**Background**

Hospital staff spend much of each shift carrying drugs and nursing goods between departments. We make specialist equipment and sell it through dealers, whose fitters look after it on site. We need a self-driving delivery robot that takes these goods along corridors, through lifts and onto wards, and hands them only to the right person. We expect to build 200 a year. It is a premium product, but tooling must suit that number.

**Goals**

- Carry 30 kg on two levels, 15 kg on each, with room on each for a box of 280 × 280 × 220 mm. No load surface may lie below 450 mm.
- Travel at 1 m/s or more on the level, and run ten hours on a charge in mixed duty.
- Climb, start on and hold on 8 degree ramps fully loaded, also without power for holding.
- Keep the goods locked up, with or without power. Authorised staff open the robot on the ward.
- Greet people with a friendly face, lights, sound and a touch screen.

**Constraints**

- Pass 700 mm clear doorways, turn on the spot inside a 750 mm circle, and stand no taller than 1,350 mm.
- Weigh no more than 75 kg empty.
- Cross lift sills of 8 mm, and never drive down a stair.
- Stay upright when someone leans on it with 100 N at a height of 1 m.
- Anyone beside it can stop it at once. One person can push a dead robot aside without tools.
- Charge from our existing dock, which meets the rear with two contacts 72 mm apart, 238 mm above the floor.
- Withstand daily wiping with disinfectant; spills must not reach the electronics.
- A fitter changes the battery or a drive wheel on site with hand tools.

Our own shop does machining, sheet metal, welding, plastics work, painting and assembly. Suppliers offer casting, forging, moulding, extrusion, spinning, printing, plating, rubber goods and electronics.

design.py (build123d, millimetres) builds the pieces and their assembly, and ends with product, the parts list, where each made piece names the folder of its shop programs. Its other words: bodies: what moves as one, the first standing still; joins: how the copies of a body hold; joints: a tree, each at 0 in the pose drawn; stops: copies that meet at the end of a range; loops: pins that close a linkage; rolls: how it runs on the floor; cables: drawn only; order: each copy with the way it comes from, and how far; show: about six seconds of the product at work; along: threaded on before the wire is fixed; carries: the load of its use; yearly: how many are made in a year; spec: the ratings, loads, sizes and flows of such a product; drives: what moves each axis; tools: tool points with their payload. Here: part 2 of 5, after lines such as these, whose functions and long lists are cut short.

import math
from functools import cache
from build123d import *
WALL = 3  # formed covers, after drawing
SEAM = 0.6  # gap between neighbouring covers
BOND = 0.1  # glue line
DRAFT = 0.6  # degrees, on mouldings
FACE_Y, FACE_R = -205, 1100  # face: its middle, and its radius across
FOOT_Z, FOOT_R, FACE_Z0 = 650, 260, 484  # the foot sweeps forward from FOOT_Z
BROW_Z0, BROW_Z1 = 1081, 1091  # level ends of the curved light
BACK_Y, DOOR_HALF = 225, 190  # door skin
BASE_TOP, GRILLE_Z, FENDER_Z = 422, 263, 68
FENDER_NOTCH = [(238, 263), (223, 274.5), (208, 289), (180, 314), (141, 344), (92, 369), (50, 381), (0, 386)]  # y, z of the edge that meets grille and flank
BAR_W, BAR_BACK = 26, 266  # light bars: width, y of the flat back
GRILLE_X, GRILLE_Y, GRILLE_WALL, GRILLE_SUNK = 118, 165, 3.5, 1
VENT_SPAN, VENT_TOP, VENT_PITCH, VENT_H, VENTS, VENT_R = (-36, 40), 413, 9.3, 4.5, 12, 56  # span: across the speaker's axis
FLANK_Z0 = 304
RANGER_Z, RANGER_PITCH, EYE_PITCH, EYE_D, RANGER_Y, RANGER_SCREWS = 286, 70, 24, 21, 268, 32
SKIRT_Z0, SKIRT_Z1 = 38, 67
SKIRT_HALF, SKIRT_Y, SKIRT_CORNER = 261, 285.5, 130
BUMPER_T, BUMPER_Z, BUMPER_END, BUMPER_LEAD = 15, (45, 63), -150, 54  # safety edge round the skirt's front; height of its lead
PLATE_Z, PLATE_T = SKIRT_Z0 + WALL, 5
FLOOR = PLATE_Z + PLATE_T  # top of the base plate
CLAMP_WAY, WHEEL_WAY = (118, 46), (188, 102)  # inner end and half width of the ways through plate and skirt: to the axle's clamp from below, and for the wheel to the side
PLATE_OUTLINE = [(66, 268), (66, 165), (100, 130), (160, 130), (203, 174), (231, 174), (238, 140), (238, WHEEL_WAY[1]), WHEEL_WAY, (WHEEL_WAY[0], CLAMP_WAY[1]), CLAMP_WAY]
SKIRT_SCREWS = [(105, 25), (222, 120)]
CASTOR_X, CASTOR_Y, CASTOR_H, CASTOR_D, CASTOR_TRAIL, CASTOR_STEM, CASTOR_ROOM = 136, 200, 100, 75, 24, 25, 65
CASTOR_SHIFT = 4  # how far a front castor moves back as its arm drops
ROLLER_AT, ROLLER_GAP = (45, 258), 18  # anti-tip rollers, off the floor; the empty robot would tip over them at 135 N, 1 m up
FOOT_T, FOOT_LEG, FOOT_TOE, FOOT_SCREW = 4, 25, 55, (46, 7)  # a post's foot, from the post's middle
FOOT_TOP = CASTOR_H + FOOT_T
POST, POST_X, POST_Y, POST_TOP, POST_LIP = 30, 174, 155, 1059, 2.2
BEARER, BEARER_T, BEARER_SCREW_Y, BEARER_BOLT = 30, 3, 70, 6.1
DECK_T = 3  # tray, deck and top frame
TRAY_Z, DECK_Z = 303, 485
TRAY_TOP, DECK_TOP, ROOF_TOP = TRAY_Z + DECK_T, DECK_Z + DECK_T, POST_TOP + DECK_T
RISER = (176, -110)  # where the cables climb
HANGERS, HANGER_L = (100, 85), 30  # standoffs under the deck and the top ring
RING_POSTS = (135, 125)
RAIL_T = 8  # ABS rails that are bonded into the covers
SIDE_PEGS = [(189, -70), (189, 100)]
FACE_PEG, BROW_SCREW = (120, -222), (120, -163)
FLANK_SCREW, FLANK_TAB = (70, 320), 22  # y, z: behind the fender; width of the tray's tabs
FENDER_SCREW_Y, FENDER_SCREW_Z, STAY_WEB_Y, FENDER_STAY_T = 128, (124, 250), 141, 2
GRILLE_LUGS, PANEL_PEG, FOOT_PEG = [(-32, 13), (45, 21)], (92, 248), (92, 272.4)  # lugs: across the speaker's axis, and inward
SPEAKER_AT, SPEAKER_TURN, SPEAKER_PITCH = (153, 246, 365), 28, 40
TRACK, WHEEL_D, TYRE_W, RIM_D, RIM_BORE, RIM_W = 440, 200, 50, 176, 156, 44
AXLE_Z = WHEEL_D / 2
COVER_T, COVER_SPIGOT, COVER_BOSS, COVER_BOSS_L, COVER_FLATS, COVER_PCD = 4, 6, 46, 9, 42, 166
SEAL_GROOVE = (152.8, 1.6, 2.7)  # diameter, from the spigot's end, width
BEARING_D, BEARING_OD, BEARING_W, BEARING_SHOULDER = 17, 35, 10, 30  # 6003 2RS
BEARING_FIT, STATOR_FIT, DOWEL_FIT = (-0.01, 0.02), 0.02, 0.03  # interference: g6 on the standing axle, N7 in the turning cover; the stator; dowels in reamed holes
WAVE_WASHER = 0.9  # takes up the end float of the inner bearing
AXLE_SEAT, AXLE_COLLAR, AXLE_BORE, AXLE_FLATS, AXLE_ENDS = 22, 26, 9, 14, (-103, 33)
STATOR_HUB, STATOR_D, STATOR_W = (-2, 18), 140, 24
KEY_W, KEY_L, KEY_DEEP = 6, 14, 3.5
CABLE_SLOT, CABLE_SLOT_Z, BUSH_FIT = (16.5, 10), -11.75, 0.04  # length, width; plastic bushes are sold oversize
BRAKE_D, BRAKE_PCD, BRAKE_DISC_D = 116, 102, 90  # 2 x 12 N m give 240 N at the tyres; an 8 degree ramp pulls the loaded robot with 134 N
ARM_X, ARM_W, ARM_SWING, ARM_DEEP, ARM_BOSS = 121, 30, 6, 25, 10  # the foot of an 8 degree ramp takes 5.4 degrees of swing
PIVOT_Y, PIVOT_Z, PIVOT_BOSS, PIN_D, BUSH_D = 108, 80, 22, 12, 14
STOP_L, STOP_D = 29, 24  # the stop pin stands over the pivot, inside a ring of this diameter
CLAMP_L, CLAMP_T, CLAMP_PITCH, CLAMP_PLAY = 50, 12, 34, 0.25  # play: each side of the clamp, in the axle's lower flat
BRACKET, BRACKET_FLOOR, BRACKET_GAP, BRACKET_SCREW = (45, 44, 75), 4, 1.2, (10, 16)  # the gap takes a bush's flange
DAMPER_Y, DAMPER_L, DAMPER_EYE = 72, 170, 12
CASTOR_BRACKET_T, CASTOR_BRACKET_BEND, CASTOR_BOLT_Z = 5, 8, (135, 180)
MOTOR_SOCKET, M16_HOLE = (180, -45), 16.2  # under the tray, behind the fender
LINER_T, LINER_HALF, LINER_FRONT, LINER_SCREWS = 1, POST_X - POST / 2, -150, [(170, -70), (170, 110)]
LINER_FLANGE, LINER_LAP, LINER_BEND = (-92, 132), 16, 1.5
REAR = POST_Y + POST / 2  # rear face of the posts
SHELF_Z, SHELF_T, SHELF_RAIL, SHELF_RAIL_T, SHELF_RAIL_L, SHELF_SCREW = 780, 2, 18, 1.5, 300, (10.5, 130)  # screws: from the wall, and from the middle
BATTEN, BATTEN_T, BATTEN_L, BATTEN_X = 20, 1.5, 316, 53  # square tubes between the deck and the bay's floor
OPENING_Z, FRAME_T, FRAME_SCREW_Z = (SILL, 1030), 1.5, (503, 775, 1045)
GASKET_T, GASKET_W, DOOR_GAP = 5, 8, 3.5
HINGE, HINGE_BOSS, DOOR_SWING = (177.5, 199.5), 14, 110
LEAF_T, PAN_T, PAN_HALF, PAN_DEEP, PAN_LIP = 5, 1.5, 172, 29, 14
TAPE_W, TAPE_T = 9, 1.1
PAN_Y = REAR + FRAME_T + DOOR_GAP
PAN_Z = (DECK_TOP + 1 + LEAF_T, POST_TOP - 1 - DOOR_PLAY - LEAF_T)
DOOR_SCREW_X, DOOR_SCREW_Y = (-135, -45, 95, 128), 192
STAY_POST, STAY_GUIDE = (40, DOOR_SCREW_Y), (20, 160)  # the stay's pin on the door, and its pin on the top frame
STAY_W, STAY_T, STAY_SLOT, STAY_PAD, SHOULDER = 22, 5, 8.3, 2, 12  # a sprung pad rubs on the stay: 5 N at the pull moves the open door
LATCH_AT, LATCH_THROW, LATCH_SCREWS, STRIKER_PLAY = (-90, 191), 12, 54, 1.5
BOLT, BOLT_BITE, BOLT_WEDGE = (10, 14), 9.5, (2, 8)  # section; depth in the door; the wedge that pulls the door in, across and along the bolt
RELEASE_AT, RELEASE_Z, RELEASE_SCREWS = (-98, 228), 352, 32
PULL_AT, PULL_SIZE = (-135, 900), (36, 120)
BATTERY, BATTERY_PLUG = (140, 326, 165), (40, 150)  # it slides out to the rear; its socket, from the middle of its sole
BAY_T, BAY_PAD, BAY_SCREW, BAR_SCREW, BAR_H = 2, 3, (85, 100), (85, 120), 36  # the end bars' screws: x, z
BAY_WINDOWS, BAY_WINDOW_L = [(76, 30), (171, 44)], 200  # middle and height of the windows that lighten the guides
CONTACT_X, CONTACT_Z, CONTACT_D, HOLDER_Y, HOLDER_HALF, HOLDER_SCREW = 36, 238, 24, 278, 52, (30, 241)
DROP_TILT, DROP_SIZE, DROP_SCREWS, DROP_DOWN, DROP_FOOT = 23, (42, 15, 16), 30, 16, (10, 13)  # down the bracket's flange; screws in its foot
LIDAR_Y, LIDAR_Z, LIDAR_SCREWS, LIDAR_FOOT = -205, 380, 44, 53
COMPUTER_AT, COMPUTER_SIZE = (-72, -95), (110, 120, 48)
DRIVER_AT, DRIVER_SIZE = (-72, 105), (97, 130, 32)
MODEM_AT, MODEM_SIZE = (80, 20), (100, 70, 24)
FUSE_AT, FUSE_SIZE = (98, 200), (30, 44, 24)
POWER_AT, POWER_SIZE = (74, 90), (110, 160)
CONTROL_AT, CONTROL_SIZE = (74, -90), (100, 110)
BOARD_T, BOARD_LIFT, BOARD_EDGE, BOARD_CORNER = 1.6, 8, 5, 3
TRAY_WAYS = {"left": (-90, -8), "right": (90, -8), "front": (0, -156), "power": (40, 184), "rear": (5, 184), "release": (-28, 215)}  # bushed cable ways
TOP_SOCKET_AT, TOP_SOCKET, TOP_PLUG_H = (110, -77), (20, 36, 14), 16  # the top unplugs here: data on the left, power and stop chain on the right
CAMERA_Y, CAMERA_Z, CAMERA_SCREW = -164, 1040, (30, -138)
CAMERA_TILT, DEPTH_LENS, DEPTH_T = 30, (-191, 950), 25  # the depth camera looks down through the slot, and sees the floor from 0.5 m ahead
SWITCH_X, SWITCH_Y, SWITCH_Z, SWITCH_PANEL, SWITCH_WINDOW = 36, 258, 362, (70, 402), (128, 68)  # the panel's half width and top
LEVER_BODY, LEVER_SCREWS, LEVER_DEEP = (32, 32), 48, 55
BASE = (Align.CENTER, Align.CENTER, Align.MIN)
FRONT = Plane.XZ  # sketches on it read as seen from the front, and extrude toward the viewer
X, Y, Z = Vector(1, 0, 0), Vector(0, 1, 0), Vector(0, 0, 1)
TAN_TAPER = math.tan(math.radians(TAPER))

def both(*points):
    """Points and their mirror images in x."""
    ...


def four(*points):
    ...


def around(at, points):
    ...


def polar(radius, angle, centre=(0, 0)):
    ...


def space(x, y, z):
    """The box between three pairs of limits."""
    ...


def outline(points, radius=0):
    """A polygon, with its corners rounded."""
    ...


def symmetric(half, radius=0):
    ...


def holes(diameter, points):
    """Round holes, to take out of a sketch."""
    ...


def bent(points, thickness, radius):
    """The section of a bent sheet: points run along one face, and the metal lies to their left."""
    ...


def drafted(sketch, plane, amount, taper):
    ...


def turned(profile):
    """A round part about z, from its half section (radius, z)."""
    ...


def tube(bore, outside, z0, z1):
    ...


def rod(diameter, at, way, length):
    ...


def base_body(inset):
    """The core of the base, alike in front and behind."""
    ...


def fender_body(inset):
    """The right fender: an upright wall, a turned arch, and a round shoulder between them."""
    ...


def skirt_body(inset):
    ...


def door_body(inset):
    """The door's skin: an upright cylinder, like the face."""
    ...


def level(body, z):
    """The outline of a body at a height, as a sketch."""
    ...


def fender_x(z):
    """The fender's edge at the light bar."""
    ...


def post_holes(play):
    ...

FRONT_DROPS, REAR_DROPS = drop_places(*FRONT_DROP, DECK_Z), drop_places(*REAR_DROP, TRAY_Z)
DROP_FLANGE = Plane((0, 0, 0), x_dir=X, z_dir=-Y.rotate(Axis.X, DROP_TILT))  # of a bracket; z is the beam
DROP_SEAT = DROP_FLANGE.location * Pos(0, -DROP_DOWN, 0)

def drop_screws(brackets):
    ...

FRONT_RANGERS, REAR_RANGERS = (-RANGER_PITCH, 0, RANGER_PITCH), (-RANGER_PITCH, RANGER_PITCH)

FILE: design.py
@cache
def make_ranger_carrier():
    """Seats three rangers behind a panel, and is cemented under the panel's hook rail."""
    with BuildPart() as carrier:
        with BuildSketch():
            add(symmetric([(RANGER_PITCH + 29, RANGER_Z - 22), (RANGER_PITCH + 29, TRAY_TOP - BOND)], 3))
            with Locations(*[(x, RANGER_Z) for x in FRONT_RANGERS]):
                SlotCenterToCenter(EYE_PITCH, EYE_D + SEAM, mode=Mode.SUBTRACT)
            add(holes(2.3, [(x, RANGER_Z + side * RANGER_SCREWS / 2) for x in FRONT_RANGERS for side in (-1, 1)]), mode=Mode.SUBTRACT)
        extrude(amount=RAIL_T)
    return carrier.part


@cache
def make_hook_rail():
    """Cemented behind a panel. In front it is screwed to the tray; behind, the heads of two screws in it drop into the tray."""
    x, y = PANEL_PEG
    with BuildPart() as rail:
        with BuildSketch():
            add(symmetric([(x - 11, -RANGER_Y), (x - 11, -y + 9), (x + 11, -y + 9), (x + 11, -300)], 4))
            add(level(base_body(WALL + BOND), TRAY_TOP + RAIL_T), mode=Mode.INTERSECT)
            add(holes(5, both((x, -y))), mode=Mode.SUBTRACT)
        extrude(amount=RAIL_T)
    return rail.part


@cache
def make_panel_foot():
    """Cemented behind a panel; the heads of two screws in it drop behind the skirt's rim."""
    x, y = FOOT_PEG
    with BuildPart() as foot:
        with BuildSketch():
            add(symmetric([(x - 22, -y), (x - 10, -y + 8), (x + 10, -y + 8), (x + 10, -300)], 4))
            add(level(base_body(WALL + BOND), FENDER_Z), mode=Mode.INTERSECT)
            add(holes(5, both((x, -y))), mode=Mode.SUBTRACT)
        extrude(amount=RAIL_T)
    return foot.part


SPEAKER_PLANE = Plane((SPEAKER_AT[0], -SPEAKER_AT[1], SPEAKER_AT[2]), x_dir=Z, z_dir=Y.rotate(Axis.Z, SPEAKER_TURN))  # z points inward
SPEAKER_SCREWS = [(SPEAKER_PITCH / 2, SPEAKER_PITCH / 2), (-SPEAKER_PITCH / 2, -SPEAKER_PITCH / 2)]


GRILLE_VIEW = Plane((SPEAKER_AT[0], -SPEAKER_AT[1], 0), x_dir=X.rotate(Axis.Z, SPEAKER_TURN), z_dir=-SPEAKER_PLANE.z_dir)  # along the mould's pull; y is the height
GRILLE_SCREWS = [tuple(GRILLE_VIEW.from_local_coords((u, 0, -deep)))[:2] for u, deep in GRILLE_LUGS]
LUG_T = 3.2


def vent_field(grow):
    """The ribbed field of a grille."""
    low, high = VENT_TOP - (VENTS - 1) * VENT_PITCH - VENT_H / 2 - 1 - grow, VENT_TOP + VENT_H / 2 + 1 + grow
    with BuildSketch() as field:
        add(outline([(VENT_SPAN[0] - grow, low), (VENT_SPAN[1] + grow, low), (VENT_SPAN[1] + grow, high), (VENT_SPAN[0] - grow, high)]))
        fillet(field.vertices().group_by(Axis.Y)[0].sort_by(Axis.X)[-1], VENT_R + grow)
    return field.sketch


@cache
def grille_outside():
    """The base's core with the ribbed field sunk in it: the face of the cavity."""
    with BuildPart() as body:
        add(base_body(0))
        add(extrude(GRILLE_VIEW * vent_field(2), 40, both=True, mode=Mode.PRIVATE) - base_body(GRILLE_SUNK), mode=Mode.SUBTRACT)
    return body.part


@cache
def grille_inside():
    """What the core leaves free: the wall less its vents, and two lugs and the bosses for a speaker or fan."""
    slope = math.tan(math.radians(DRAFT))
    with BuildPart() as body:
        add(drafted(outline([(-70, GRILLE_Z + 1), (120, GRILLE_Z + 1), (120, BASE_TOP), (-70, BASE_TOP)]), GRILLE_VIEW.offset(24), -90, DRAFT))
        add(space((GRILLE_X, 240), (-310, -GRILLE_Y), (0, 500)), mode=Mode.INTERSECT)
        add(base_body(GRILLE_WALL), mode=Mode.SUBTRACT)
        with BuildSketch(mode=Mode.PRIVATE) as vents:
            with Locations(*[(0, VENT_TOP - k * VENT_PITCH) for k in range(VENTS)]):
                Rectangle(100, VENT_H)
            add(vent_field(0), mode=Mode.INTERSECT)
        add(drafted(vents.sketch, GRILLE_VIEW.offset(-5), 35, DRAFT), mode=Mode.SUBTRACT)
        for u, deep in GRILLE_LUGS:
            half = LUG_T / 2 + (deep + 24) * slope
            section = outline([(u + a, TRAY_TOP + 0.05 + LUG_T / 2 + b) for a, b in ((-8, -half), (8, -half), (8, half), (-8, half))])
            add(drafted(section, GRILLE_VIEW.offset(24), -deep - 31, DRAFT))
        add(drafted(holes(5.8, SPEAKER_SCREWS), SPEAKER_PLANE, -24, -DRAFT))
        add(drafted(holes(2.4, SPEAKER_SCREWS), SPEAKER_PLANE, -10, DRAFT), mode=Mode.SUBTRACT)
    return body.part


@cache
def make_right_grille():
    with BuildPart() as grille:
        add(grille_inside())
        add(grille_outside(), mode=Mode.INTERSECT)
        add([rod(4.5, (x, y, TRAY_Z), Z, 10) for x, y in GRILLE_SCREWS], mode=Mode.SUBTRACT)
    return grille.part


@cache
def make_left_grille():
    return mirror(make_right_grille(), Plane.YZ)


def seat_on(body, y, z):
    """The plane that touches the right side of a body at (y, z); its z points outward, and its x level."""
    spot, way = max(body.find_intersection_points(Axis((0, y, z), X)), key=lambda hit: hit[0].X)
    return Plane(spot, x_dir=Z.cross(way), z_dir=way)


FLANK_SEATS = [seat_on(base_body(WALL), end * FLANK_SCREW[0], FLANK_SCREW[1]) for end in (1, -1)]
FLANK_LEAN = Z.get_angle(FLANK_SEATS[0].y_dir)
FLANK_SEATS = [Plane(seat.origin, x_dir=Y, z_dir=X.rotate(Axis.Y, -FLANK_LEAN)) for seat in FLANK_SEATS]  # square to the tray's tabs
FENDER_SEATS = [seat_on(fender_body(WALL), end * FENDER_SCREW_Y, z) for end in (1, -1) for z in FENDER_SCREW_Z]


def screw_holes(seats):
    return [rod(5, seat.origin - seat.z_dir, seat.z_dir, WALL + 2) for seat in seats]


@cache
def make_flank():
    with BuildPart() as flank:
        add(space((150, 230), (-GRILLE_Y + SEAM, GRILLE_Y - SEAM), (FLANK_Z0, BASE_TOP)))
        add(base_body(0), mode=Mode.INTERSECT)
        add([base_body(WALL), *screw_holes(FLANK_SEATS)], mode=Mode.SUBTRACT)
    return flank.part


@cache
def fender_scrap():
    """What is routed off the formed fender, in y and z."""
    crest = [(-y, z) for y, z in FENDER_NOTCH] + FENDER_NOTCH[-2::-1]
    with BuildSketch() as sketch:
        with BuildLine():
            Spline(*crest)
            Polyline(crest[-1], (320, GRILLE_Z), (320, 540), (-320, 540), (-320, GRILLE_Z), crest[0])
        make_face()
        fillet([v for v in sketch.vertices() if abs(abs(v.X) - FENDER_NOTCH[0][0]) < 0.01], 12)
    return sketch.sketch


@cache
def make_fender():
    """Alike at both ends, so that one piece serves left and right."""
    with BuildPart() as fender:
        with BuildSketch(FRONT.offset(-300)):
            add(outline([(fender_x(FENDER_Z), FENDER_Z), (300, FENDER_Z), (300, 450), (fender_x(GRILLE_Z) + 5 * TAN_TAPER, 450), (fender_x(GRILLE_Z) + 5 * TAN_TAPER, GRILLE_Z + 5)]))
        extrude(amount=600)
        add(fender_body(0), mode=Mode.INTERSECT)
        add(fender_body(WALL), mode=Mode.SUBTRACT)
        with BuildSketch(Plane.YZ.offset(100)):
            add(fender_scrap())
        extrude(amount=200, mode=Mode.SUBTRACT)
        add(screw_holes(FENDER_SEATS), mode=Mode.SUBTRACT)
    return fender.part


PANEL_PLAY = 0.2  # between a flat flange and the hollow side of a cover
FENDER_STAY_H = sum(FENDER_SCREW_Z) - 2 * FOOT_TOP


@cache
def make_fender_stay():
    """Stands on a post's foot, and carries one end of a fender; upside down, it serves the other end."""
    flange, face = FENDER_SEATS[0].offset(-PANEL_PLAY - FENDER_STAY_T), POST_X + POST / 2
    corner, tip = [flange.from_local_coords((along, 0, 0)) for along in ((STAY_WEB_Y - flange.origin.Y) / flange.x_dir.Y, -10)]
    with BuildPart() as stay:
        with BuildSketch(Plane.XY.offset(FOOT_TOP)):
            add(bent([(face, POST_Y + 12), (face, STAY_WEB_Y), (corner.X, STAY_WEB_Y), (tip.X, tip.Y)], FENDER_STAY_T, FENDER_STAY_T))
        extrude(amount=FENDER_STAY_H)
        for seat, z in zip(FENDER_SEATS, FENDER_SCREW_Z):
            add([rod(5.5, (face, POST_Y, z), X, FENDER_STAY_T), rod(5.4, seat.origin, -seat.z_dir, 4)], mode=Mode.SUBTRACT)
    return stay.part


BAR_L = GRILLE_Z - FENDER_Z - 1
BAR_LIP = [(BAR_W - 6, 0), (BAR_W - 4, -2), (BAR_W + 8, -2), (BAR_W + 8, 1.6), (BAR_W, 4.1)]  # laps behind the fender
BAR_SECTION = [(0, 0), *BAR_LIP, (BAR_W, 8.5), (BAR_W - 4, 10.5), (3, 15), (0, 14)]  # across, and out from the back


@cache
def make_light_bar():
    with BuildPart() as bar:
        with BuildSketch(Plane.XY.offset(-BAR_L / 2)):
            add(outline(BAR_SECTION))
        extrude(amount=BAR_L)
    return bar.part


@cache
def make_bar_strip():
    with BuildPart() as strip:
        add(space((6, 16), (-2, -BOND), (-80, 80)))
    return strip.part


@cache
def skirt_holes():
    with BuildSketch() as sketch:
        add(holes(2 * CASTOR_ROOM, both((CASTOR_X, CASTOR_Y))))
        with Locations(*both((CASTOR_X, CASTOR_SHIFT / 2 - CASTOR_Y))):
            SlotCenterToCenter(CASTOR_SHIFT, 2 * CASTOR_ROOM + 1, rotation=90)
        add(holes(4.5, four(*SKIRT_SCREWS)))
        add(holes(9.5, BRACKET_SCREWS + FOOT_SCREWS + four(BAY_SCREW, ROLLER_AT)))  # room for the tips of the base plate's screws, and for the rollers' studs
    return sketch.sketch


def wheel_ways():
    """Open to the side, so that a drive wheel slides off its arm once the fender is away."""
    half = [(SKIRT_HALF + 16, WHEEL_WAY[1]), WHEEL_WAY, (WHEEL_WAY[0], CLAMP_WAY[1]), CLAMP_WAY]
    right = outline(half + [(x, -y) for x, y in reversed(half)], 7)
    return right + right.rotate(Axis.Z, 180)


SKIRT_NOTCH = (BATTERY[0] / 2 + 4, FLOOR - 1)  # half width and sill of the battery's way, behind the rear cover


@cache
def make_skirt():
    with BuildPart() as skirt:
        add(skirt_body(0))
        add(skirt_body(WALL), mode=Mode.SUBTRACT)
        split(bisect_by=Plane.XY.offset(SKIRT_Z1), keep=Keep.BOTTOM)
        with BuildSketch(Plane.XY.offset(SKIRT_Z0 - 1)):
            add(skirt_holes())
        extrude(amount=15, mode=Mode.SUBTRACT)
        extrude(wheel_ways(), SKIRT_Z1, mode=Mode.SUBTRACT)
        half, sill = SKIRT_NOTCH
        add([space((-half, half), (SKIRT_Y - 15, SKIRT_Y + 5), (sill, SKIRT_Z1)), rod(6, (0, -SKIRT_Y, BUMPER_LEAD), Y, 10)], mode=Mode.SUBTRACT)
    return skirt.part


# ================================================================ door
def pull_outline(grow):
    with BuildSketch() as sketch:
        with Locations(PULL_AT):
            RectangleRounded(PULL_SIZE[0] + 2 * grow, PULL_SIZE[1] + 2 * grow, 12 + grow)
    return sketch.sketch


def door_outline():
    return symmetric([(DOOR_HALF, FACE_Z0 + 1.5), (DOOR_HALF, BROW_Z1)]) - pull_outline(0)


@cache
def make_door_skin():
    with BuildPart() as skin:
        with BuildSketch(FRONT.offset(-BACK_Y - 10)):
            add(door_outline())
        extrude(amount=60)
        add(door_body(0), mode=Mode.INTERSECT)
        add(door_body(WALL), mode=Mode.SUBTRACT)
    return skin.part


@cache
def make_door_pull():
    """A cup behind the skin, wider than the opening so that fingers hook behind its edge."""
    floor = PAN_Y + 10
    with BuildPart() as pull:
        with BuildSketch(FRONT.offset(-floor)):
            add(pull_outline(13))
        extrude(amount=-50)
        add(door_body(WALL + BOND), mode=Mode.INTERSECT)
        with BuildSketch(FRONT.offset(-floor - 2.5)):
            add(pull_outline(9.5))
        extrude(amount=-50, mode=Mode.SUBTRACT)
    return pull.part


DOOR_SCREWS = [(x, DOOR_SCREW_Y) for x in DOOR_SCREW_X]


@cache
def make_door_rib():
    with BuildPart() as rib:
        with BuildSketch():
            add(symmetric([(PAN_HALF - 12, PAN_Y + 6), (PAN_HALF - 12, BACK_Y + 10)], 3))
            add(level(door_body(WALL + BOND), FACE_Z0), mode=Mode.INTERSECT)
            add(holes(5, DOOR_SCREWS), mode=Mode.SUBTRACT)
            with Locations((STAY_POST[0], STAY_POST[1] - 10)):  # room for the nut of the stay's pin
                SlotCenterToCenter(20, 13, rotation=90, mode=Mode.SUBTRACT)
            with Locations((LATCH_AT[0], LATCH_AT[1] - 12)):  # room for the tip of the bolt
                SlotCenterToCenter(20, BOLT[0] + 6, rotation=90, mode=Mode.SUBTRACT)
        extrude(amount=RAIL_T)
    return rib.part


def bolt_hole():
    with BuildSketch() as sketch:
        with Locations((LATCH_AT[0], LATCH_AT[1] + 0.4)):
            RectangleRounded(BOLT[0] + 4, BOLT[1] + 1, 1)
    return sketch.sketch


def behind_skin(x, gap):
    """The point that lies gap behind the door's skin."""
    return Vector(x, BACK_Y - FACE_R + math.sqrt((FACE_R - WALL - gap) ** 2 - x**2))


LIP = [behind_skin(x, TAPE_T + PAN_T) for x in (PAN_HALF, PAN_HALF + PAN_LIP)]
CLINCH_M6 = 8.7


@cache
def make_door_pan():
    """Its lips are taped to the skin, which closes the section against twist."""
    low, high = PAN_Z
    wall = [(PAN_HALF, PAN_Y), *[(p.X, p.Y) for p in LIP]]
    with BuildPart() as pan:
        with BuildSketch(Plane.YZ.offset(-PAN_HALF + 5)):
            add(bent([(PAN_Y + PAN_DEEP, high), (PAN_Y, high), (PAN_Y, low), (PAN_Y + PAN_DEEP, low)], PAN_T, PAN_T))
        extrude(amount=2 * PAN_HALF - 10)
        with BuildSketch(Plane.XY.offset(low + 5)):
            add(bent([(-x, y) for x, y in reversed(wall)] + wall, PAN_T, PAN_T))
        extrude(amount=high - low - 10)
        with BuildSketch(Plane.XY.offset(low)):
            add(holes(4.5, DOOR_SCREWS))
        extrude(amount=high - low, mode=Mode.SUBTRACT)
        with BuildSketch(Plane.XY.offset(high)):
            add(holes(CLINCH_M6, [STAY_POST]) + bolt_hole())
        extrude(amount=-PAN_T, mode=Mode.SUBTRACT)
    return pan.part


@cache
def make_hinge_leaf():
    """Carries the door's pivot, and at the top the stay's pin."""
    (x, y), end, r = HINGE, STAY_POST[0] - 10, HINGE_BOSS / 2
    with BuildPart() as leaf:
        with BuildSketch() as plan:
            with BuildLine():
                boss = CenterArc(HINGE, r, -70, 160)
                Polyline(boss @ 1, (end, y + r), (end, PAN_Y + 6), (x - 28, PAN_Y + 6), boss @ 0)
            make_face()
            fillet([v for v in plan.vertices() if v.X < x - r], 4)
            add(holes(6 - DOWEL_FIT, [HINGE]) + holes(4.5, DOOR_SCREWS[2:]) + holes(6.1, [STAY_POST]), mode=Mode.SUBTRACT)
        extrude(amount=LEAF_T)
    return leaf.part


def stay_line(swing):
    """From the stay's pin on the door to its pin on the top frame, with the door so far open."""
    return Vector(STAY_GUIDE) - HINGE - (Vector(STAY_POST) - HINGE).rotate(Axis.Z, -swing)


@cache
def make_door_stay():
    """Slides over the top frame; the far end of its slot stops the open door."""
    shut, wide = stay_line(0).length - 2, stay_line(DOOR_SWING).length - (STAY_SLOT - 8) / 2
    with BuildPart() as stay:
        with BuildSketch():
            with Locations(((wide + 3) / 2, 0)):
                SlotCenterToCenter(wide + 3, STAY_W)
            with Locations(((shut + wide) / 2, 0)):
                SlotCenterToCenter(wide - shut, STAY_SLOT, mode=Mode.SUBTRACT)
            Circle(STAY_SLOT / 2, mode=Mode.SUBTRACT)
        extrude(amount=STAY_T)
    return stay.part


@cache
def make_striker():
    """Its slots set how hard the shut door presses the gasket."""
    with BuildPart() as striker:
        with BuildSketch():
            add(outline([(DOOR_SCREW_X[0] - 9, PAN_Y + 4), (DOOR_SCREW_X[1] + 9, PAN_Y + 4), (DOOR_SCREW_X[1] + 9, PAN_Y + PAN_DEEP), (DOOR_SCREW_X[0] - 9, PAN_Y + PAN_DEEP)], 3))
            add(bolt_hole(), mode=Mode.SUBTRACT)
            with Locations(*DOOR_SCREWS[:2]):
                SlotCenterToCenter(2 * STRIKER_PLAY, 4.5, rotation=90, mode=Mode.SUBTRACT)
        extrude(amount=LEAF_T)
    return striker.part


@cache
def make_door_frame():
    with BuildPart() as frame:
        with BuildSketch():
            add(symmetric([(POST_X + POST / 2, DECK_TOP + 0.5), (POST_X + POST / 2, POST_TOP - 0.5)], 3))
            add(symmetric([(LINER_HALF - LINER_T, z) for z in OPENING_Z], 2), mode=Mode.SUBTRACT)
            add(holes(5.5, both(*[(POST_X, z) for z in FRAME_SCREW_Z])), mode=Mode.SUBTRACT)
        extrude(amount=FRAME_T)
    return frame.part


GASKET_EDGES = [(LINER_HALF + grow, OPENING_Z[0] - 1 - grow, OPENING_Z[1] + 1 + grow, 3 + grow) for grow in (0, GASKET_W)]  # half width, bottom, top, corner


@cache
def make_door_gasket():
    """Soft polyurethane foam with a wipeable skin; the shut door squeezes it by 30%, with 55 N."""
    with BuildPart() as gasket:
        with BuildSketch():
            inner, outer = [symmetric([(half, low), (half, high)], corner) for half, low, high, corner in GASKET_EDGES]
            add(outer - inner)
        extrude(amount=GASKET_T)
    return gasket.part


# ================================================================ frame
BRACKET_X = ARM_X + ARM_W / 2
BRACKET_DOWELS = [(0, side * BRACKET_SCREW[1]) for side in (1, -1)]
BRACKET_SCREWS, PLATE_DOWELS = [[p for at in both((BRACKET_X, -PIVOT_Y)) for p in around(at, pattern)] for pattern in (four(BRACKET_SCREW), BRACKET_DOWELS)]
FOOT_HOLES = [p for along, across in [FOOT_SCREW] for side in (1, -1) for p in ((along, side * across), (side * across, along))]
FOOT_SCREWS = four(*around((POST_X, -POST_Y), FOOT_HOLES))


@cache
def make_base_plate():
    with BuildPart() as plate:
        with BuildSketch():
            add(symmetric(PLATE_OUTLINE + [(x, -y) for x, y in reversed(PLATE_OUTLINE)], 6))
            add(holes(6, four(ROLLER_AT)), mode=Mode.SUBTRACT)  # M6
            add(holes(5, BRACKET_SCREWS + FOOT_SCREWS), mode=Mode.SUBTRACT)  # M5
            add(holes(4, four(*SKIRT_SCREWS, BAY_SCREW)), mode=Mode.SUBTRACT)  # M4
            add(holes(5 - DOWEL_FIT, PLATE_DOWELS), mode=Mode.SUBTRACT)
            with Locations((0, 0)):  # the battery spans this window
                RectangleRounded(90, 240, 20, mode=Mode.SUBTRACT)
        extrude(amount=PLATE_T)
    return plate.part


@cache
def make_post_foot():
    """Holds a post over the room that a castor swings in, on two legs along +x and +y."""
    with BuildPart() as foot:
        for side in (FRONT, Plane.YZ):
            with BuildSketch(side):
                add(bent([(-POST / 2, CASTOR_H), (FOOT_LEG, CASTOR_H), (FOOT_LEG, FLOOR), (FOOT_TOE, FLOOR)], FOOT_T, 1.5 * FOOT_T))
            extrude(amount=POST / 2, both=True)
        with BuildSketch(Plane.XY.offset(FLOOR)):
            add(holes(9, [(0, 0)]) + holes(5.5, FOOT_HOLES))
        extrude(amount=FOOT_TOP - FLOOR, mode=Mode.SUBTRACT)
    return foot.part


def post_outline():
    """30 x 30 profile with four 8 mm slots."""
    h, lip = POST / 2, POST / 2 - POST_LIP
    side = [(h - 0.6, -h + 0.6), (h, -h + 2), (h, -4.1), (lip, -4.1), (lip, -8.2), (9.7, -8.2), (6.1, -4.6)]
    side += [(x, -y) for x, y in side[:0:-1]]
    return [(x * c - y * s, x * s + y * c) for c, s in ((1, 0), (0, 1), (-1, 0), (0, -1)) for x, y in side]


POST_L, POST_CORE, POST_THREAD = POST_TOP - FOOT_TOP, 6.8, 22
BEARER_L, BEARER_LOW = 2 * REAR - 2, -18  # length; height of its cross holes, from its back
POST_BOLTS = [z + BEARER_LOW - FOOT_TOP for z in (TRAY_Z, DECK_Z)]  # the cross holes that set the heights of tray and deck


@cache
def make_post():
    with BuildPart() as post:
        with BuildSketch():
            add(outline(post_outline()))
            Circle(POST_CORE / 2, mode=Mode.SUBTRACT)
        extrude(amount=POST_L)
        add([rod(8, (0, 0, 0), Z, POST_THREAD), rod(8, (0, 0, POST_L), -Z, POST_THREAD)], mode=Mode.SUBTRACT)  # M8
        add([rod(BEARER_BOLT, (-POST / 2, 0, z), X, POST) for z in POST_BOLTS], mode=Mode.SUBTRACT)
        add([rod(BEARER_BOLT, (0, -POST / 2, z - FOOT_TOP), Y, POST) for z in CASTOR_BOLT_Z], mode=Mode.SUBTRACT)
    return post.part


@cache
def make_right_castor_bracket():
    """Bolted through a rear post; the castor's stem goes up through its foot."""
    inner, outer, top, end = CASTOR_X - 20, POST_X + POST / 2, CASTOR_BOLT_Z[1] + 14, CASTOR_Y + 20
    with BuildPart() as bracket:
        with BuildSketch(Plane.YZ.offset(inner)):
            add(bent([(REAR, top), (REAR, CASTOR_H), (end, CASTOR_H)], CASTOR_BRACKET_T, CASTOR_BRACKET_BEND))
        extrude(amount=outer - inner)
        chamfer(bracket.edges().filter_by(Axis.Y).group_by(Axis.Z)[-1].sort_by(Axis.X)[0], outer - inner - POST)
        chamfer(bracket.edges().filter_by(Axis.Z).group_by(Axis.Y)[-1].sort_by(Axis.X)[-1], 28)
        add([rod(6.4, (POST_X, REAR, z), Y, CASTOR_BRACKET_T) for z in CASTOR_BOLT_Z], mode=Mode.SUBTRACT)
        add(rod(12.5, (CASTOR_X, CASTOR_Y, CASTOR_H), Z, CASTOR_BRACKET_T), mode=Mode.SUBTRACT)
    return bracket.part


@cache
def make_left_castor_bracket():
    return mirror(make_right_castor_bracket(), Plane.YZ)

@cache
def make_bearer():
    """A channel, back up, along y between two posts."""
    with BuildPart() as bearer:
        add(space((-BEARER / 2, BEARER / 2), (-BEARER_L / 2, BEARER_L / 2), (-BEARER, 0)))
        add(space((-BEARER / 2 + BEARER_T, BEARER / 2 - BEARER_T), (-200, 200), (-BEARER, -BEARER_T)), mode=Mode.SUBTRACT)
        for side in (1, -1):
            add(rod(BEARER_BOLT, (0, side * POST_Y, BEARER_LOW), X, BEARER), mode=Mode.SUBTRACT)
            add(rod(11, (0, side * POST_Y, BEARER_LOW), -X, BEARER), mode=Mode.SUBTRACT)  # lets screw and key through
            add(rod(6.1, (0, side * DAMPER_Y, BEARER_LOW), -X, BEARER), mode=Mode.SUBTRACT)  # damper
            add(rod(6.4, (0, side * BEARER_SCREW_Y, 0), -Z, BEARER_T), mode=Mode.SUBTRACT)  # clinch nut
    return bearer.part


BEARER_X = POST_X - POST / 2 - BEARER / 2
BEARER_SCREWS = four((BEARER_X, BEARER_SCREW_Y))


def unit_holes(size):
    """The holes in the end flanges of a boxed unit."""
    return four((size[0] / 2 - 10, size[1] / 2 + 6)) if size[0] > 40 else [(0, side * (size[1] / 2 + 6)) for side in (1, -1)]


def board_holes(size):
    return four((size[0] / 2 - BOARD_EDGE, size[1] / 2 - BOARD_EDGE))


RELEASE_HOLES = around(RELEASE_AT, both((RELEASE_SCREWS / 2, 0)))
TRAY_NUTS = [*around(COMPUTER_AT, unit_holes(COMPUTER_SIZE)), *around(DRIVER_AT, unit_holes(DRIVER_SIZE)), *around(FUSE_AT, unit_holes(FUSE_SIZE)), *both((LIDAR_FOOT, LIDAR_Y)),
             *four(*GRILLE_SCREWS), *RELEASE_HOLES]
TRAY_STANDOFFS = around(POWER_AT, board_holes(POWER_SIZE)) + around(CONTROL_AT, board_holes(CONTROL_SIZE))


@cache
def make_tray():
    quarter = [(135, 258), (200, 205), (205, 120)]
    tab = FLANK_SEATS[0].offset(-PANEL_PLAY)
    root, tip = [tab.from_local_coords((0, up, 0)) for up in ((TRAY_Z - tab.origin.Z) / tab.y_dir.Z, 8)]
    with BuildPart() as tray:
        with BuildSketch():
            add(symmetric(quarter + [(x, -y) for x, y in reversed(quarter)], 20))
            add(post_holes(0.4), mode=Mode.SUBTRACT)
            add(holes(5.5, BEARER_SCREWS) + holes(4.5, both(HOLDER_SCREW, (PANEL_PEG[0], -PANEL_PEG[1])) + drop_screws(REAR_DROPS)), mode=Mode.SUBTRACT)
            add(holes(7.6, both(PANEL_PEG)) + holes(20, TRAY_WAYS.values()) + holes(M16_HOLE, both(MOTOR_SOCKET)), mode=Mode.SUBTRACT)
            add(holes(5.4, TRAY_NUTS) + holes(4.2, TRAY_STANDOFFS), mode=Mode.SUBTRACT)
            with Locations(POWER_AT, CONTROL_AT):  # air for the boards
                RectangleRounded(70, 80, 10, mode=Mode.SUBTRACT)
        extrude(amount=DECK_T)
        with BuildPart(mode=Mode.PRIVATE) as tabs:  # for the flanks
            for seat in FLANK_SEATS:
                with BuildSketch(FRONT.offset(-seat.origin.Y)):
                    add(bent([(190, 0), (root.X, 0), (tip.X, tip.Z - TRAY_Z)], DECK_T, DECK_T))
                extrude(amount=FLANK_TAB / 2, both=True)
                add(rod(5.4, seat.origin - Z * TRAY_Z, -seat.z_dir, 5), mode=Mode.SUBTRACT)
            mirror(about=Plane.YZ)
        add(tabs.part)
    return tray.part


LEVER_HOLES = [(-SWITCH_X, SWITCH_Z + side * LEVER_SCREWS / 2) for side in (1, -1)]
SWITCH_NUTS = [*LEVER_HOLES, (0, SWITCH_Z)]


@cache
def make_switch_panel():
    """Stands on the tray, so that the rear cover comes off without main switch and brake release."""
    half, top = SWITCH_PANEL
    with BuildPart() as panel:
        with BuildSketch(Plane.YZ):
            add(bent([(SWITCH_Y - 26, TRAY_TOP), (SWITCH_Y, TRAY_TOP), (SWITCH_Y, top)], DECK_T, DECK_T))
        extrude(amount=half, both=True)
        with BuildSketch(Plane.XY.offset(TRAY_TOP)):
            add(holes(4.5, both(HOLDER_SCREW)))
        extrude(amount=DECK_T, mode=Mode.SUBTRACT)
        with BuildSketch(FRONT.offset(-SWITCH_Y)):
            add(holes(22.3, [(SWITCH_X, SWITCH_Z)]) + holes(5.4, SWITCH_NUTS))  # 22 mm panel hole, IEC 60947-5-1
            with Locations((-SWITCH_X, SWITCH_Z)):
                RectangleRounded(LEVER_BODY[0] + 1, LEVER_BODY[1] + 1, 1)
        extrude(amount=DECK_T, mode=Mode.SUBTRACT)
    return panel.part


@cache
def make_drop_bracket():
    """Hangs under deck or tray, and aims a drop sensor along -y and down."""
    tip = DROP_FLANGE.from_local_coords((0, -DROP_DOWN - 8, -2))
    corner = tip.Y + tip.Z * math.tan(math.radians(DROP_TILT))
    with BuildPart() as bracket:
        with BuildSketch(Plane.YZ):
            add(bent([(tip.Y, tip.Z), (corner, 0), (-DROP_FOOT[1] - 8, 0)], 2, 2))
        extrude(amount=DROP_SIZE[0] / 2, both=True)
        with BuildSketch():
            add(holes(5.4, both((DROP_FOOT[0], -DROP_FOOT[1]))))
        extrude(amount=-2, mode=Mode.SUBTRACT)
        with BuildSketch(Plane(DROP_SEAT)):
            add(holes(3.4, both((DROP_SCREWS / 2, 0))))
        extrude(amount=-2, mode=Mode.SUBTRACT)
    return bracket.part


def hinge_ear():
    """The lug of deck and top frame that takes the door's bush."""
    x, y = HINGE
    with BuildSketch() as ear:
        add(outline([(x - 38, REAR), (x - 1, REAR), (x - 1, y), (x - 3, y + 6), (x - 20, y + 4)]))
        add(holes(HINGE_BOSS, [HINGE]))
    return ear.sketch


def deck_holes():
    return holes(8, [HINGE]) + holes(20, both(RISER))


@cache
def make_deck():
    with BuildPart() as deck:
        with BuildSketch():
            add(symmetric([(140, -234), (199, -200), (199, REAR + 8)], 8))
            add(hinge_ear())
            add(post_holes(0.4) + deck_holes(), mode=Mode.SUBTRACT)
            add(holes(5.5, BEARER_SCREWS) + holes(4.5, four(HANGERS) + drop_screws(FRONT_DROPS)), mode=Mode.SUBTRACT)
            add(holes(8.6, both(FACE_PEG, *SIDE_PEGS)) + holes(5.4, both(*LINER_SCREWS)), mode=Mode.SUBTRACT)
        extrude(amount=DECK_T)
    return deck.part


LATCH_HOLES = around(LATCH_AT, both((LATCH_SCREWS / 2, -28)))
ROOF_NUTS = both(*SIDE_PEGS, BROW_SCREW, CAMERA_SCREW) + around(MODEM_AT, unit_holes(MODEM_SIZE)) + LATCH_HOLES + both(*around(TOP_SOCKET_AT, unit_holes(TOP_SOCKET)))


@cache
def make_top_frame():
    with BuildPart() as frame:
        with BuildSketch():
            add(symmetric([(60, CAMERA_Y + 8), (75, -REAR - 2), (196, -REAR - 2), (196, REAR + 8)], 7))
            add(hinge_ear())
            with Locations(LATCH_AT):  # under the latch
                RectangleRounded(44, 30, 4)
            add(bolt_hole() + deck_holes(), mode=Mode.SUBTRACT)
            add(holes(9, four((POST_X, POST_Y))) + holes(4.5, four(RING_POSTS)) + holes(5.4, ROOF_NUTS + both(*LINER_SCREWS)) + holes(6.1, [STAY_GUIDE]), mode=Mode.SUBTRACT)
        extrude(amount=DECK_T)
    return frame.part


@cache
def make_liner_side():
    """The right wall of the cargo bay, with flanges to deck and top frame and a lap for the front wall; upside down, it is the left one."""
    h, r = LINER_HALF, LINER_BEND
    with BuildPart() as side:
        with BuildSketch(Plane.XY.offset(DECK_TOP + 4)):
            add(bent([(h - LINER_LAP, LINER_FRONT), (h, LINER_FRONT), (h, REAR)], LINER_T, r))
        extrude(amount=POST_TOP - DECK_TOP - 8)
        with BuildSketch(FRONT.offset(-LINER_FLANGE[0])):
            add(bent([(h + 19, POST_TOP), (h - LINER_T, POST_TOP), (h - LINER_T, DECK_TOP), (h + 19, DECK_TOP)], LINER_T, r))
        extrude(amount=LINER_FLANGE[0] - LINER_FLANGE[1])
        with BuildSketch(Plane.XY.offset(DECK_TOP)):
            add(holes(4.5, LINER_SCREWS))
        extrude(amount=POST_TOP - DECK_TOP, mode=Mode.SUBTRACT)
    return side.part


@cache
def make_liner_front():
    with BuildPart() as wall:
        with BuildSketch():
            add(symmetric([(LINER_HALF - 3, DECK_TOP + 0.5), (LINER_HALF - 3, POST_TOP - 0.5)], 2))
        extrude(amount=LINER_T)
    return wall.part


@cache
def make_liner_floor():
    """Welded to the three walls all round; its tongue lies over the door frame's sill, so that a spill is wiped straight out."""
    wall, lap = LINER_HALF - LINER_T, LINER_HALF - LINER_LAP
    with BuildPart() as floor:
        with BuildSketch() as plan:
            add(symmetric([(lap, LINER_FRONT), (lap, LINER_FRONT + LINER_T), (wall, LINER_FRONT + LINER_T), (wall, REAR), (wall - 2, REAR), (wall - 2, REAR + FRAME_T)]))
            fillet([v for v in plan.vertices() if abs(v.X) > lap + 1 and v.Y < 0], LINER_BEND)
        extrude(amount=LINER_T)
    return floor.part


@cache
def make_floor_batten():
    with BuildPart() as batten:
        with BuildSketch(FRONT):
            Rectangle(BATTEN, BATTEN)
            Rectangle(BATTEN - 2 * BATTEN_T, BATTEN - 2 * BATTEN_T, mode=Mode.SUBTRACT)
        extrude(amount=BATTEN_L / 2, both=True)
    return batten.part


SHELF_Y = (LINER_FRONT + 4, REAR - 3)
RAIL_NUTS = [(-SHELF_SCREW[0], side * SHELF_SCREW[1]) for side in (1, -1)]
SHELF_SCREWS = both(*around((LINER_HALF - LINER_T, sum(SHELF_Y) / 2), RAIL_NUTS))


@cache
def make_shelf_rail():
    with BuildPart() as rail:
        with BuildSketch(FRONT):
            add(bent([(0, -SHELF_RAIL), (0, 0), (-SHELF_RAIL, 0)], SHELF_RAIL_T, SHELF_RAIL_T))
        extrude(amount=SHELF_RAIL_L / 2, both=True)
        extrude(holes(5.4, RAIL_NUTS), -SHELF_RAIL_T, mode=Mode.SUBTRACT)
    return rail.part


@cache
def make_shelf():
    front, back = SHELF_Y
    half = LINER_HALF - LINER_T - 1.5
    with BuildPart() as shelf:
        with BuildSketch(Plane.YZ.offset(-half + SHELF_RAIL + 2)):
            add(bent([(back, -20), (back, 0), (front, 0), (front, -20)], SHELF_T, SHELF_T))
        extrude(amount=2 * (half - SHELF_RAIL - 2))
        with BuildSketch():
            add(symmetric([(half, front + 6), (half, back - 6)], 4))
            add(holes(5, SHELF_SCREWS), mode=Mode.SUBTRACT)
        extrude(amount=-SHELF_T)
    return shelf.part


BAY_X, BAY_Y, BAY_TOP = BATTERY[0] / 2 + 1, BATTERY[1] / 2 + BAY_PAD - 1, FLOOR + BATTERY[2] + 1  # the room between guides and bars; each pad is squeezed by 1


@cache
def make_battery_guide():
    """One side of the pack's slide: a foot, a lip over the pack, and a flange at each end for a bar."""
    x, y, (screw, high) = BAY_X, BAY_Y, BAR_SCREW
    with BuildPart() as guide:
        with BuildSketch(FRONT):
            add(bent([(x - 20, BAY_TOP), (x, BAY_TOP), (x, FLOOR), (BAY_SCREW[0] + 8, FLOOR)], BAY_T, BAY_T))
        extrude(amount=y - 30, both=True)
        with BuildSketch(Plane.XY.offset(high)):
            add(bent([(screw + 9, y), (x, y), (x, -y), (screw + 9, -y)], BAY_T, BAY_T))
        extrude(amount=BAR_H / 2, both=True)
        with BuildSketch(Plane.XY.offset(FLOOR)):
            add(holes(4.5, [(BAY_SCREW[0], side * BAY_SCREW[1]) for side in (1, -1)]))
        extrude(amount=BAY_T, mode=Mode.SUBTRACT)
        add(rod(6.4, (screw, -y, high), Y, 2 * y), mode=Mode.SUBTRACT)  # clinch nuts
        with BuildSketch(Plane.YZ.offset(x)):
            for z, height in BAY_WINDOWS:
                with Locations((0, z)):
                    RectangleRounded(BAY_WINDOW_L, height, 10)
        extrude(amount=BAY_T, mode=Mode.SUBTRACT)
    return guide.part


@cache
def make_battery_bar():
    """Closes either end of the slide."""
    with BuildPart() as bar:
        with BuildSketch():
            RectangleRounded(2 * BAR_SCREW[0] + 18, BAR_H, 5)
            add(holes(5.5, both((BAR_SCREW[0], 0))), mode=Mode.SUBTRACT)
        extrude(amount=BAY_T)
    return bar.part


@cache
def make_battery_pad():
    with BuildPart() as pad:
        with BuildSketch():
            RectangleRounded(BATTERY[0] - 16, BAR_H - 6, 5)
        extrude(amount=BAY_PAD)
    return pad.part


@cache
def make_lidar_stand():
    x, toe, top = LIDAR_FOOT - 14, LIDAR_FOOT + 8, LIDAR_Z - TRAY_TOP - 2
    with BuildPart() as stand:
        with BuildSketch(FRONT.offset(-30)):
            add(bent([(-toe, 0), (-x, 0), (-x, top), (x, top), (x, 0), (toe, 0)], 2, 2))
        extrude(amount=60)
        with BuildSketch():
            add(holes(4.5, both((LIDAR_FOOT, 0))) + holes(3.4, four((LIDAR_SCREWS / 2, LIDAR_SCREWS / 2))))
        extrude(amount=100, mode=Mode.SUBTRACT)
    return stand.part


DEPTH_SCREWS, FACE_CAMERA_SCREWS = both((22.5, 0)), both((12, CAMERA_Z))
DEPTH_SEAT = Plane((0, *DEPTH_LENS), x_dir=X, z_dir=-Y.rotate(Axis.X, CAMERA_TILT)).offset(-DEPTH_T)  # the camera's back


@cache
def make_camera_bracket():
    low, high = [DEPTH_SEAT.from_local_coords((0, up, -2)) for up in (-14, 20)]
    with BuildPart() as bracket:
        with BuildSketch(Plane.YZ):
            add(bent([(low.Y, low.Z), (high.Y, high.Z), (CAMERA_Y + 2, CAMERA_Z - 24), (CAMERA_Y + 2, ROOF_TOP), (CAMERA_SCREW[1] + 10, ROOF_TOP)], 2, 2))
        extrude(amount=42, both=True)
        with BuildSketch(Plane.XY.offset(ROOF_TOP)):
            add(holes(4.5, both(CAMERA_SCREW)))
        extrude(amount=2, mode=Mode.SUBTRACT)
        for seat, screws in ((FRONT.offset(-CAMERA_Y), FACE_CAMERA_SCREWS), (DEPTH_SEAT, DEPTH_SCREWS)):
            with BuildSketch(seat):
                add(holes(3.4, screws))
            extrude(amount=-2, mode=Mode.SUBTRACT)
    return bracket.part


@cache
def make_contact_holder():
    """Hangs under the tray, over the battery's way, and carries the charging contacts and the dock sensor."""
    half, low, high, near = HOLDER_HALF, CONTACT_Z - 18, CONTACT_Z + 18, SWITCH_Y - 30
    with BuildPart() as holder:
        add(space((-half, half), (HOLDER_Y - 6, HOLDER_Y), (low, high)))
        add(space((-half, half), (near, SWITCH_Y), (TRAY_Z - 9, TRAY_Z)))
        for x in (-half, half - 4):
            with BuildSketch(Plane.YZ.offset(x)):
                add(outline([(near, TRAY_Z), (near, TRAY_Z - 20), (HOLDER_Y - 22, low), (HOLDER_Y, low), (HOLDER_Y, high), (SWITCH_Y, high), (SWITCH_Y, TRAY_Z)]))
            extrude(amount=4)
        add([rod(5, (x, y, TRAY_Z), -Z, 9) for x, y in both(HOLDER_SCREW)], mode=Mode.SUBTRACT)
        add([rod(d, (x, HOLDER_Y, CONTACT_Z), -Y, 6) for d, x in ((6.4, -CONTACT_X), (22.4, 0), (6.4, CONTACT_X))], mode=Mode.SUBTRACT)
    return holder.part


CONTACT_HEAD, CONTACT_SHANK, CONTACT_RELIEF = 11, 20, 2  # the thread M6 ends short of the head
CONTACT_PROFILE = [(2.4, -CONTACT_SHANK), (3, -CONTACT_SHANK + 0.6), (3, 0), (CONTACT_D / 2, 0), (CONTACT_D / 2, CONTACT_HEAD - 1), (CONTACT_D / 2 - 1, CONTACT_HEAD)]


@cache
def make_charging_contact():
    return turned([(0, -CONTACT_SHANK), *CONTACT_PROFILE, (0, CONTACT_HEAD)])


def circuit_board(size):
    with BuildPart() as board:
        with BuildSketch():
            RectangleRounded(*size, BOARD_CORNER)
            add(holes(3.2, board_holes(size)), mode=Mode.SUBTRACT)
        extrude(amount=BOARD_T)
    return board.part


@cache
def make_power_board():
    return circuit_board(POWER_SIZE)


@cache
def make_controller_board():
    return circuit_board(CONTROL_SIZE)


# ================================================================ wheel drive
# The wheel's parts lie about z, which points outward from the middle of the tyre; x points up.
HALF_RIM = RIM_W / 2
ARM_Z = (ARM_X - TRACK / 2, ARM_X + ARM_W - TRACK / 2)  # where the arm grips the axle
FLAT_SPANS = {1: (AXLE_ENDS[0] - 1, ARM_Z[1] + 0.05), -1: (ARM_Z[0] - CLAMP_PLAY, ARM_Z[1] + CLAMP_PLAY)}  # the upper flat runs out, so that the axle slides into the arm; the clamp locks it by the lower one
COVER_SCREWS = [polar(COVER_PCD / 2, 60 * k) for k in range(6)]
BRAKE_SCREWS = [polar(BRAKE_PCD / 2, a) for a in (-60, 0, 60)]
KEY_Z, KEY_SLOT = sum(STATOR_HUB) / 2, (KEY_L, KEY_W - 0.02)
JOURNAL, STATOR_SEAT, BEARING_SEAT = BEARING_D + BEARING_FIT[0], AXLE_SEAT + STATOR_FIT, BEARING_OD - BEARING_FIT[1]
INNER_SHOULDER = WAVE_WASHER - HALF_RIM
AXLE_PROFILE = [(BEARING_D / 2 - 1, AXLE_ENDS[0]), (BEARING_D / 2 - 0.05, AXLE_ENDS[0] + 1), (BEARING_D / 2 - 0.05, -HALF_RIM - BEARING_W - 2), (JOURNAL / 2, -HALF_RIM - BEARING_W - 1),
                (JOURNAL / 2, INNER_SHOULDER), (AXLE_COLLAR / 2, INNER_SHOULDER), (AXLE_COLLAR / 2, STATOR_HUB[0]), (STATOR_SEAT / 2, STATOR_HUB[0]),
                (STATOR_SEAT / 2, HALF_RIM - 0.3), (AXLE_SEAT / 2 - 0.3, HALF_RIM), (JOURNAL / 2, HALF_RIM), (JOURNAL / 2, AXLE_ENDS[1] - 0.8), (BEARING_D / 2 - 0.8, AXLE_ENDS[1])]
AXLE_BORE_END = CABLE_SLOT_Z + CABLE_SLOT[0] / 2 - 2  # the bore is potted round the leads


@cache
def make_axle():
    with BuildPart() as axle:
        point = AXLE_BORE / 2 / math.tan(math.radians(70))
        add(turned([(AXLE_BORE / 2, AXLE_ENDS[0]), *AXLE_PROFILE, (0, AXLE_ENDS[1]), (0, AXLE_BORE_END + point), (AXLE_BORE / 2, AXLE_BORE_END)]))
        for side, span in FLAT_SPANS.items():
            add(space((side * AXLE_FLATS / 2, side * 20), (-20, 20), span), mode=Mode.SUBTRACT)
        with BuildSketch(Plane.YZ.offset(AXLE_SEAT / 2 - KEY_DEEP)):  # keyway, DIN 6885, P9
            with Locations((0, KEY_Z)):
                SlotOverall(*KEY_SLOT, rotation=90)
        extrude(amount=10, mode=Mode.SUBTRACT)
        with BuildSketch(Plane.YZ):  # the leads come out of the bore here
            with Locations((0, CABLE_SLOT_Z)):
                SlotOverall(*CABLE_SLOT, rotation=90)
        extrude(amount=20, mode=Mode.SUBTRACT)
    return axle.part


RIM_THREAD, RIM_GLUED = 10, RIM_D - 0.1
RIM_PROFILE = [(RIM_BORE / 2, HALF_RIM - 1), (RIM_BORE / 2 + 0.6, HALF_RIM), (RIM_GLUED / 2 - 0.5, HALF_RIM), (RIM_GLUED / 2, HALF_RIM - 0.5)]  # one end


@cache
def make_wheel_rim():
    with BuildPart() as rim:
        add(turned(RIM_PROFILE + [(r, -z) for r, z in reversed(RIM_PROFILE)]))
        for side in (1, -1):
            for x, y in COVER_SCREWS:  # M4
                add([rod(4, (x, y, side * HALF_RIM), Z * -side, RIM_THREAD), rod(3.3, (x, y, side * HALF_RIM), Z * -side, RIM_THREAD + 3)], mode=Mode.SUBTRACT)
    return rim.part


COVER_D, SPIGOT_D, SPIGOT_BORE = RIM_D - 1, RIM_BORE - 0.06, RIM_BORE - 10
COVER_TOP = COVER_T + COVER_BOSS_L


@cache
def make_hub_cover():
    """Closes either side of the wheel and seats its bearing; z = 0 lies on the rim. The flats on its boss drive the brake disc."""
    groove, start, width = SEAL_GROOVE
    s, low = SPIGOT_D / 2, -COVER_SPIGOT
    with BuildPart() as cover:
        add(turned([(BEARING_SHOULDER / 2, COVER_TOP), (COVER_BOSS / 2 - 0.5, COVER_TOP), (COVER_BOSS / 2, COVER_TOP - 0.5), (COVER_BOSS / 2, COVER_T), (COVER_D / 2 - 0.5, COVER_T), (COVER_D / 2, COVER_T - 0.5),
                    (COVER_D / 2, 0), (s, 0), (s, low + start + width), (groove / 2, low + start + width), (groove / 2, low + start), (s, low + start), (s, low + 0.5), (s - 0.5, low),
                    (SPIGOT_BORE / 2, low), (SPIGOT_BORE / 2, 0), (BEARING_OD / 2 + 0.5, 0), (BEARING_SEAT / 2, 0.5), (BEARING_SEAT / 2, BEARING_W), (BEARING_SHOULDER / 2, BEARING_W)]))
        for side in (1, -1):
            add(space((side * COVER_FLATS / 2, side * 30), (-30, 30), (COVER_T + 0.5, COVER_TOP)), mode=Mode.SUBTRACT)
        with BuildSketch():
            add(holes(4.5, COVER_SCREWS))
        extrude(amount=COVER_T, mode=Mode.SUBTRACT)
    return cover.part


# The swing arm is drawn from the side, about the axle: x runs to the rear, and y up.
ARM_SOLE = 0.5 - AXLE_FLATS / 2  # the clamp stands off it, and so squeezes the axle
STOP_BORE = PIN_D + 2 * round(STOP_L * math.sin(math.radians(ARM_SWING)), 1)
CLAMP_THREAD = 15
PIVOT_AT, STOP_AT = (-PIVOT_Y, PIVOT_Z - AXLE_Z), (-PIVOT_Y, PIVOT_Z - AXLE_Z + STOP_L)
DAMPER_HEAD = (DAMPER_Y, TRAY_Z + BEARER_LOW - AXLE_Z)
DAMPER_FOOT = (DAMPER_Y, DAMPER_HEAD[1] - DAMPER_L)
ARM_END, CASTOR_SEAT = CASTOR_Y + 16, CASTOR_H - AXLE_Z
ARM_THREAD = 13  # from both faces, for the left or the right side
ARM_TAPPED = [(6, 5, [DAMPER_FOOT]), (5, 4.2, [(y, x) for x, y in BRAKE_SCREWS])]  # thread, core hole, places


def boss(radius, centre, start, end):
    return ThreePointArc(*[polar(radius, angle, centre) for angle in (start, (start + end) / 2, end)])


def swing_arm_outline():
    top, r = CASTOR_SEAT + ARM_DEEP, BRAKE_PCD / 2
    shoulder, knees = r / 2 + ARM_BOSS, [(-PIVOT_Y - 32, CASTOR_SEAT), (-PIVOT_Y + 30, ARM_SOLE), (CLAMP_L / 2 + 6, ARM_SOLE)]
    behind, ahead = [(r, shoulder), (22, shoulder)], [(-22, shoulder), (-r, shoulder), (-r - 16, top), (-ARM_END, top)]
    with BuildSketch() as sketch:
        with BuildLine():
            lug, tail, head = boss(PIVOT_BOSS / 2, PIVOT_AT, 210, 330), boss(ARM_BOSS, DAMPER_FOOT, -70, 60), boss(ARM_BOSS, (0, r), 35, 145)
            Polyline(lug @ 1, *knees[1:], tail @ 0)
            Polyline(tail @ 1, *behind, head @ 0)
            Polyline(head @ 1, *ahead, (-ARM_END, CASTOR_SEAT), knees[0], lug @ 0)
        make_face()
        for corner in knees + behind + ahead:
            fillet(sketch.vertices().sort_by_distance((*corner, 0))[0], 8)
    return sketch.sketch


@cache
def make_swing_arm():
    with BuildPart() as arm:
        extrude(swing_arm_outline(), ARM_W)
        for d, at in ((BUSH_D, PIVOT_AT), (STOP_D, STOP_AT)):
            add(rod(d, (*at, 0), Z, ARM_W), mode=Mode.SUBTRACT)
            add([Solid.make_cone(d / 2 + 0.5, d / 2, 0.5, Plane((*at, z), z_dir=Z * way)) for z, way in ((0, 1), (ARM_W, -1))], mode=Mode.SUBTRACT)  # lead-ins
        for d, core, spots in ARM_TAPPED:
            for at in spots:
                add([rod(core, (*at, 0), Z, ARM_W), rod(d, (*at, 0), Z, ARM_THREAD), rod(d, (*at, ARM_W), -Z, ARM_THREAD)], mode=Mode.SUBTRACT)
        add(rod(12, (-CASTOR_Y, CASTOR_SEAT, ARM_W / 2), Y, ARM_DEEP), mode=Mode.SUBTRACT)  # M12, for the castor
        add(space((-BEARING_D / 2, BEARING_D / 2), (-20, AXLE_FLATS / 2), (0, ARM_W)), mode=Mode.SUBTRACT)
        for side in (1, -1):
            at = (side * CLAMP_PITCH / 2, ARM_SOLE, ARM_W / 2)
            add([rod(6, at, Y, CLAMP_THREAD), rod(5, at, Y, CLAMP_THREAD + 3)], mode=Mode.SUBTRACT)  # M6
    return arm.part


@cache
def make_axle_clamp():
    with BuildPart() as clamp:
        Box(CLAMP_L, ARM_W, CLAMP_T, align=BASE)
        with Locations(*both((CLAMP_PITCH / 2, 0))):
            Hole(3.3)
    return clamp.part


FORK_W, FORK_PINS = ARM_W + 2 * BRACKET_GAP, (PIVOT_Z - FLOOR, PIVOT_Z - FLOOR + STOP_L)
FORK_LEAD, DOWEL_SLIP, DOWEL_SLOT = 1, 5.02, (6.5, 5.06)  # one dowel places the bracket by a reamed hole; the other squares it by a slot


@cache
def make_pivot_bracket():
    """A fork for the swing arm, reamed through both cheeks; the upper hole takes the stop pin."""
    wide, long, high = BRACKET
    with BuildPart() as bracket:
        Box(*BRACKET, align=BASE)
        with BuildSketch(FRONT):
            add(symmetric([(FORK_W / 2, BRACKET_FLOOR), (FORK_W / 2, high - FORK_LEAD), (FORK_W / 2 + FORK_LEAD, high)]))
        extrude(amount=long / 2, both=True, mode=Mode.SUBTRACT)
        with BuildSketch():
            add(holes(5.5, four(BRACKET_SCREW)) + holes(DOWEL_SLIP, BRACKET_DOWELS[:1]))
            with Locations(BRACKET_DOWELS[1]):
                SlotOverall(*DOWEL_SLOT, rotation=90)
        extrude(amount=BRACKET_FLOOR, mode=Mode.SUBTRACT)
        for z in FORK_PINS:
            add(rod(PIN_D, (-wide / 2, 0, z), X, wide), mode=Mode.SUBTRACT)
            add([Solid.make_cone(PIN_D / 2 + 0.5, PIN_D / 2, 0.5, Plane((side * wide / 2, 0, z), z_dir=X * -side)) for side in (1, -1)], mode=Mode.SUBTRACT)  # lead-ins
    return bracket.part


PIN_GRIP, PIN_HEAD, PIN_GROOVE = BRACKET[0] + 0.4, (16, 3), (9, 1.15)  # groove for a DIN 6799 clip
PIN_L, PIN_R = PIN_GRIP + 5, PIN_D / 2 - 0.02


@cache
def make_pivot_pin():
    with BuildPart() as pin:
        add(turned([(0, -PIN_HEAD[1]), (PIN_HEAD[0] / 2, -PIN_HEAD[1]), (PIN_HEAD[0] / 2, 0), (PIN_R, 0), (PIN_R, PIN_L - 0.8), (PIN_R - 0.8, PIN_L), (0, PIN_L)]))
        add(tube(PIN_GROOVE[0], 20, PIN_GRIP, PIN_GRIP + PIN_GROOVE[1]), mode=Mode.SUBTRACT)
    return pin.part
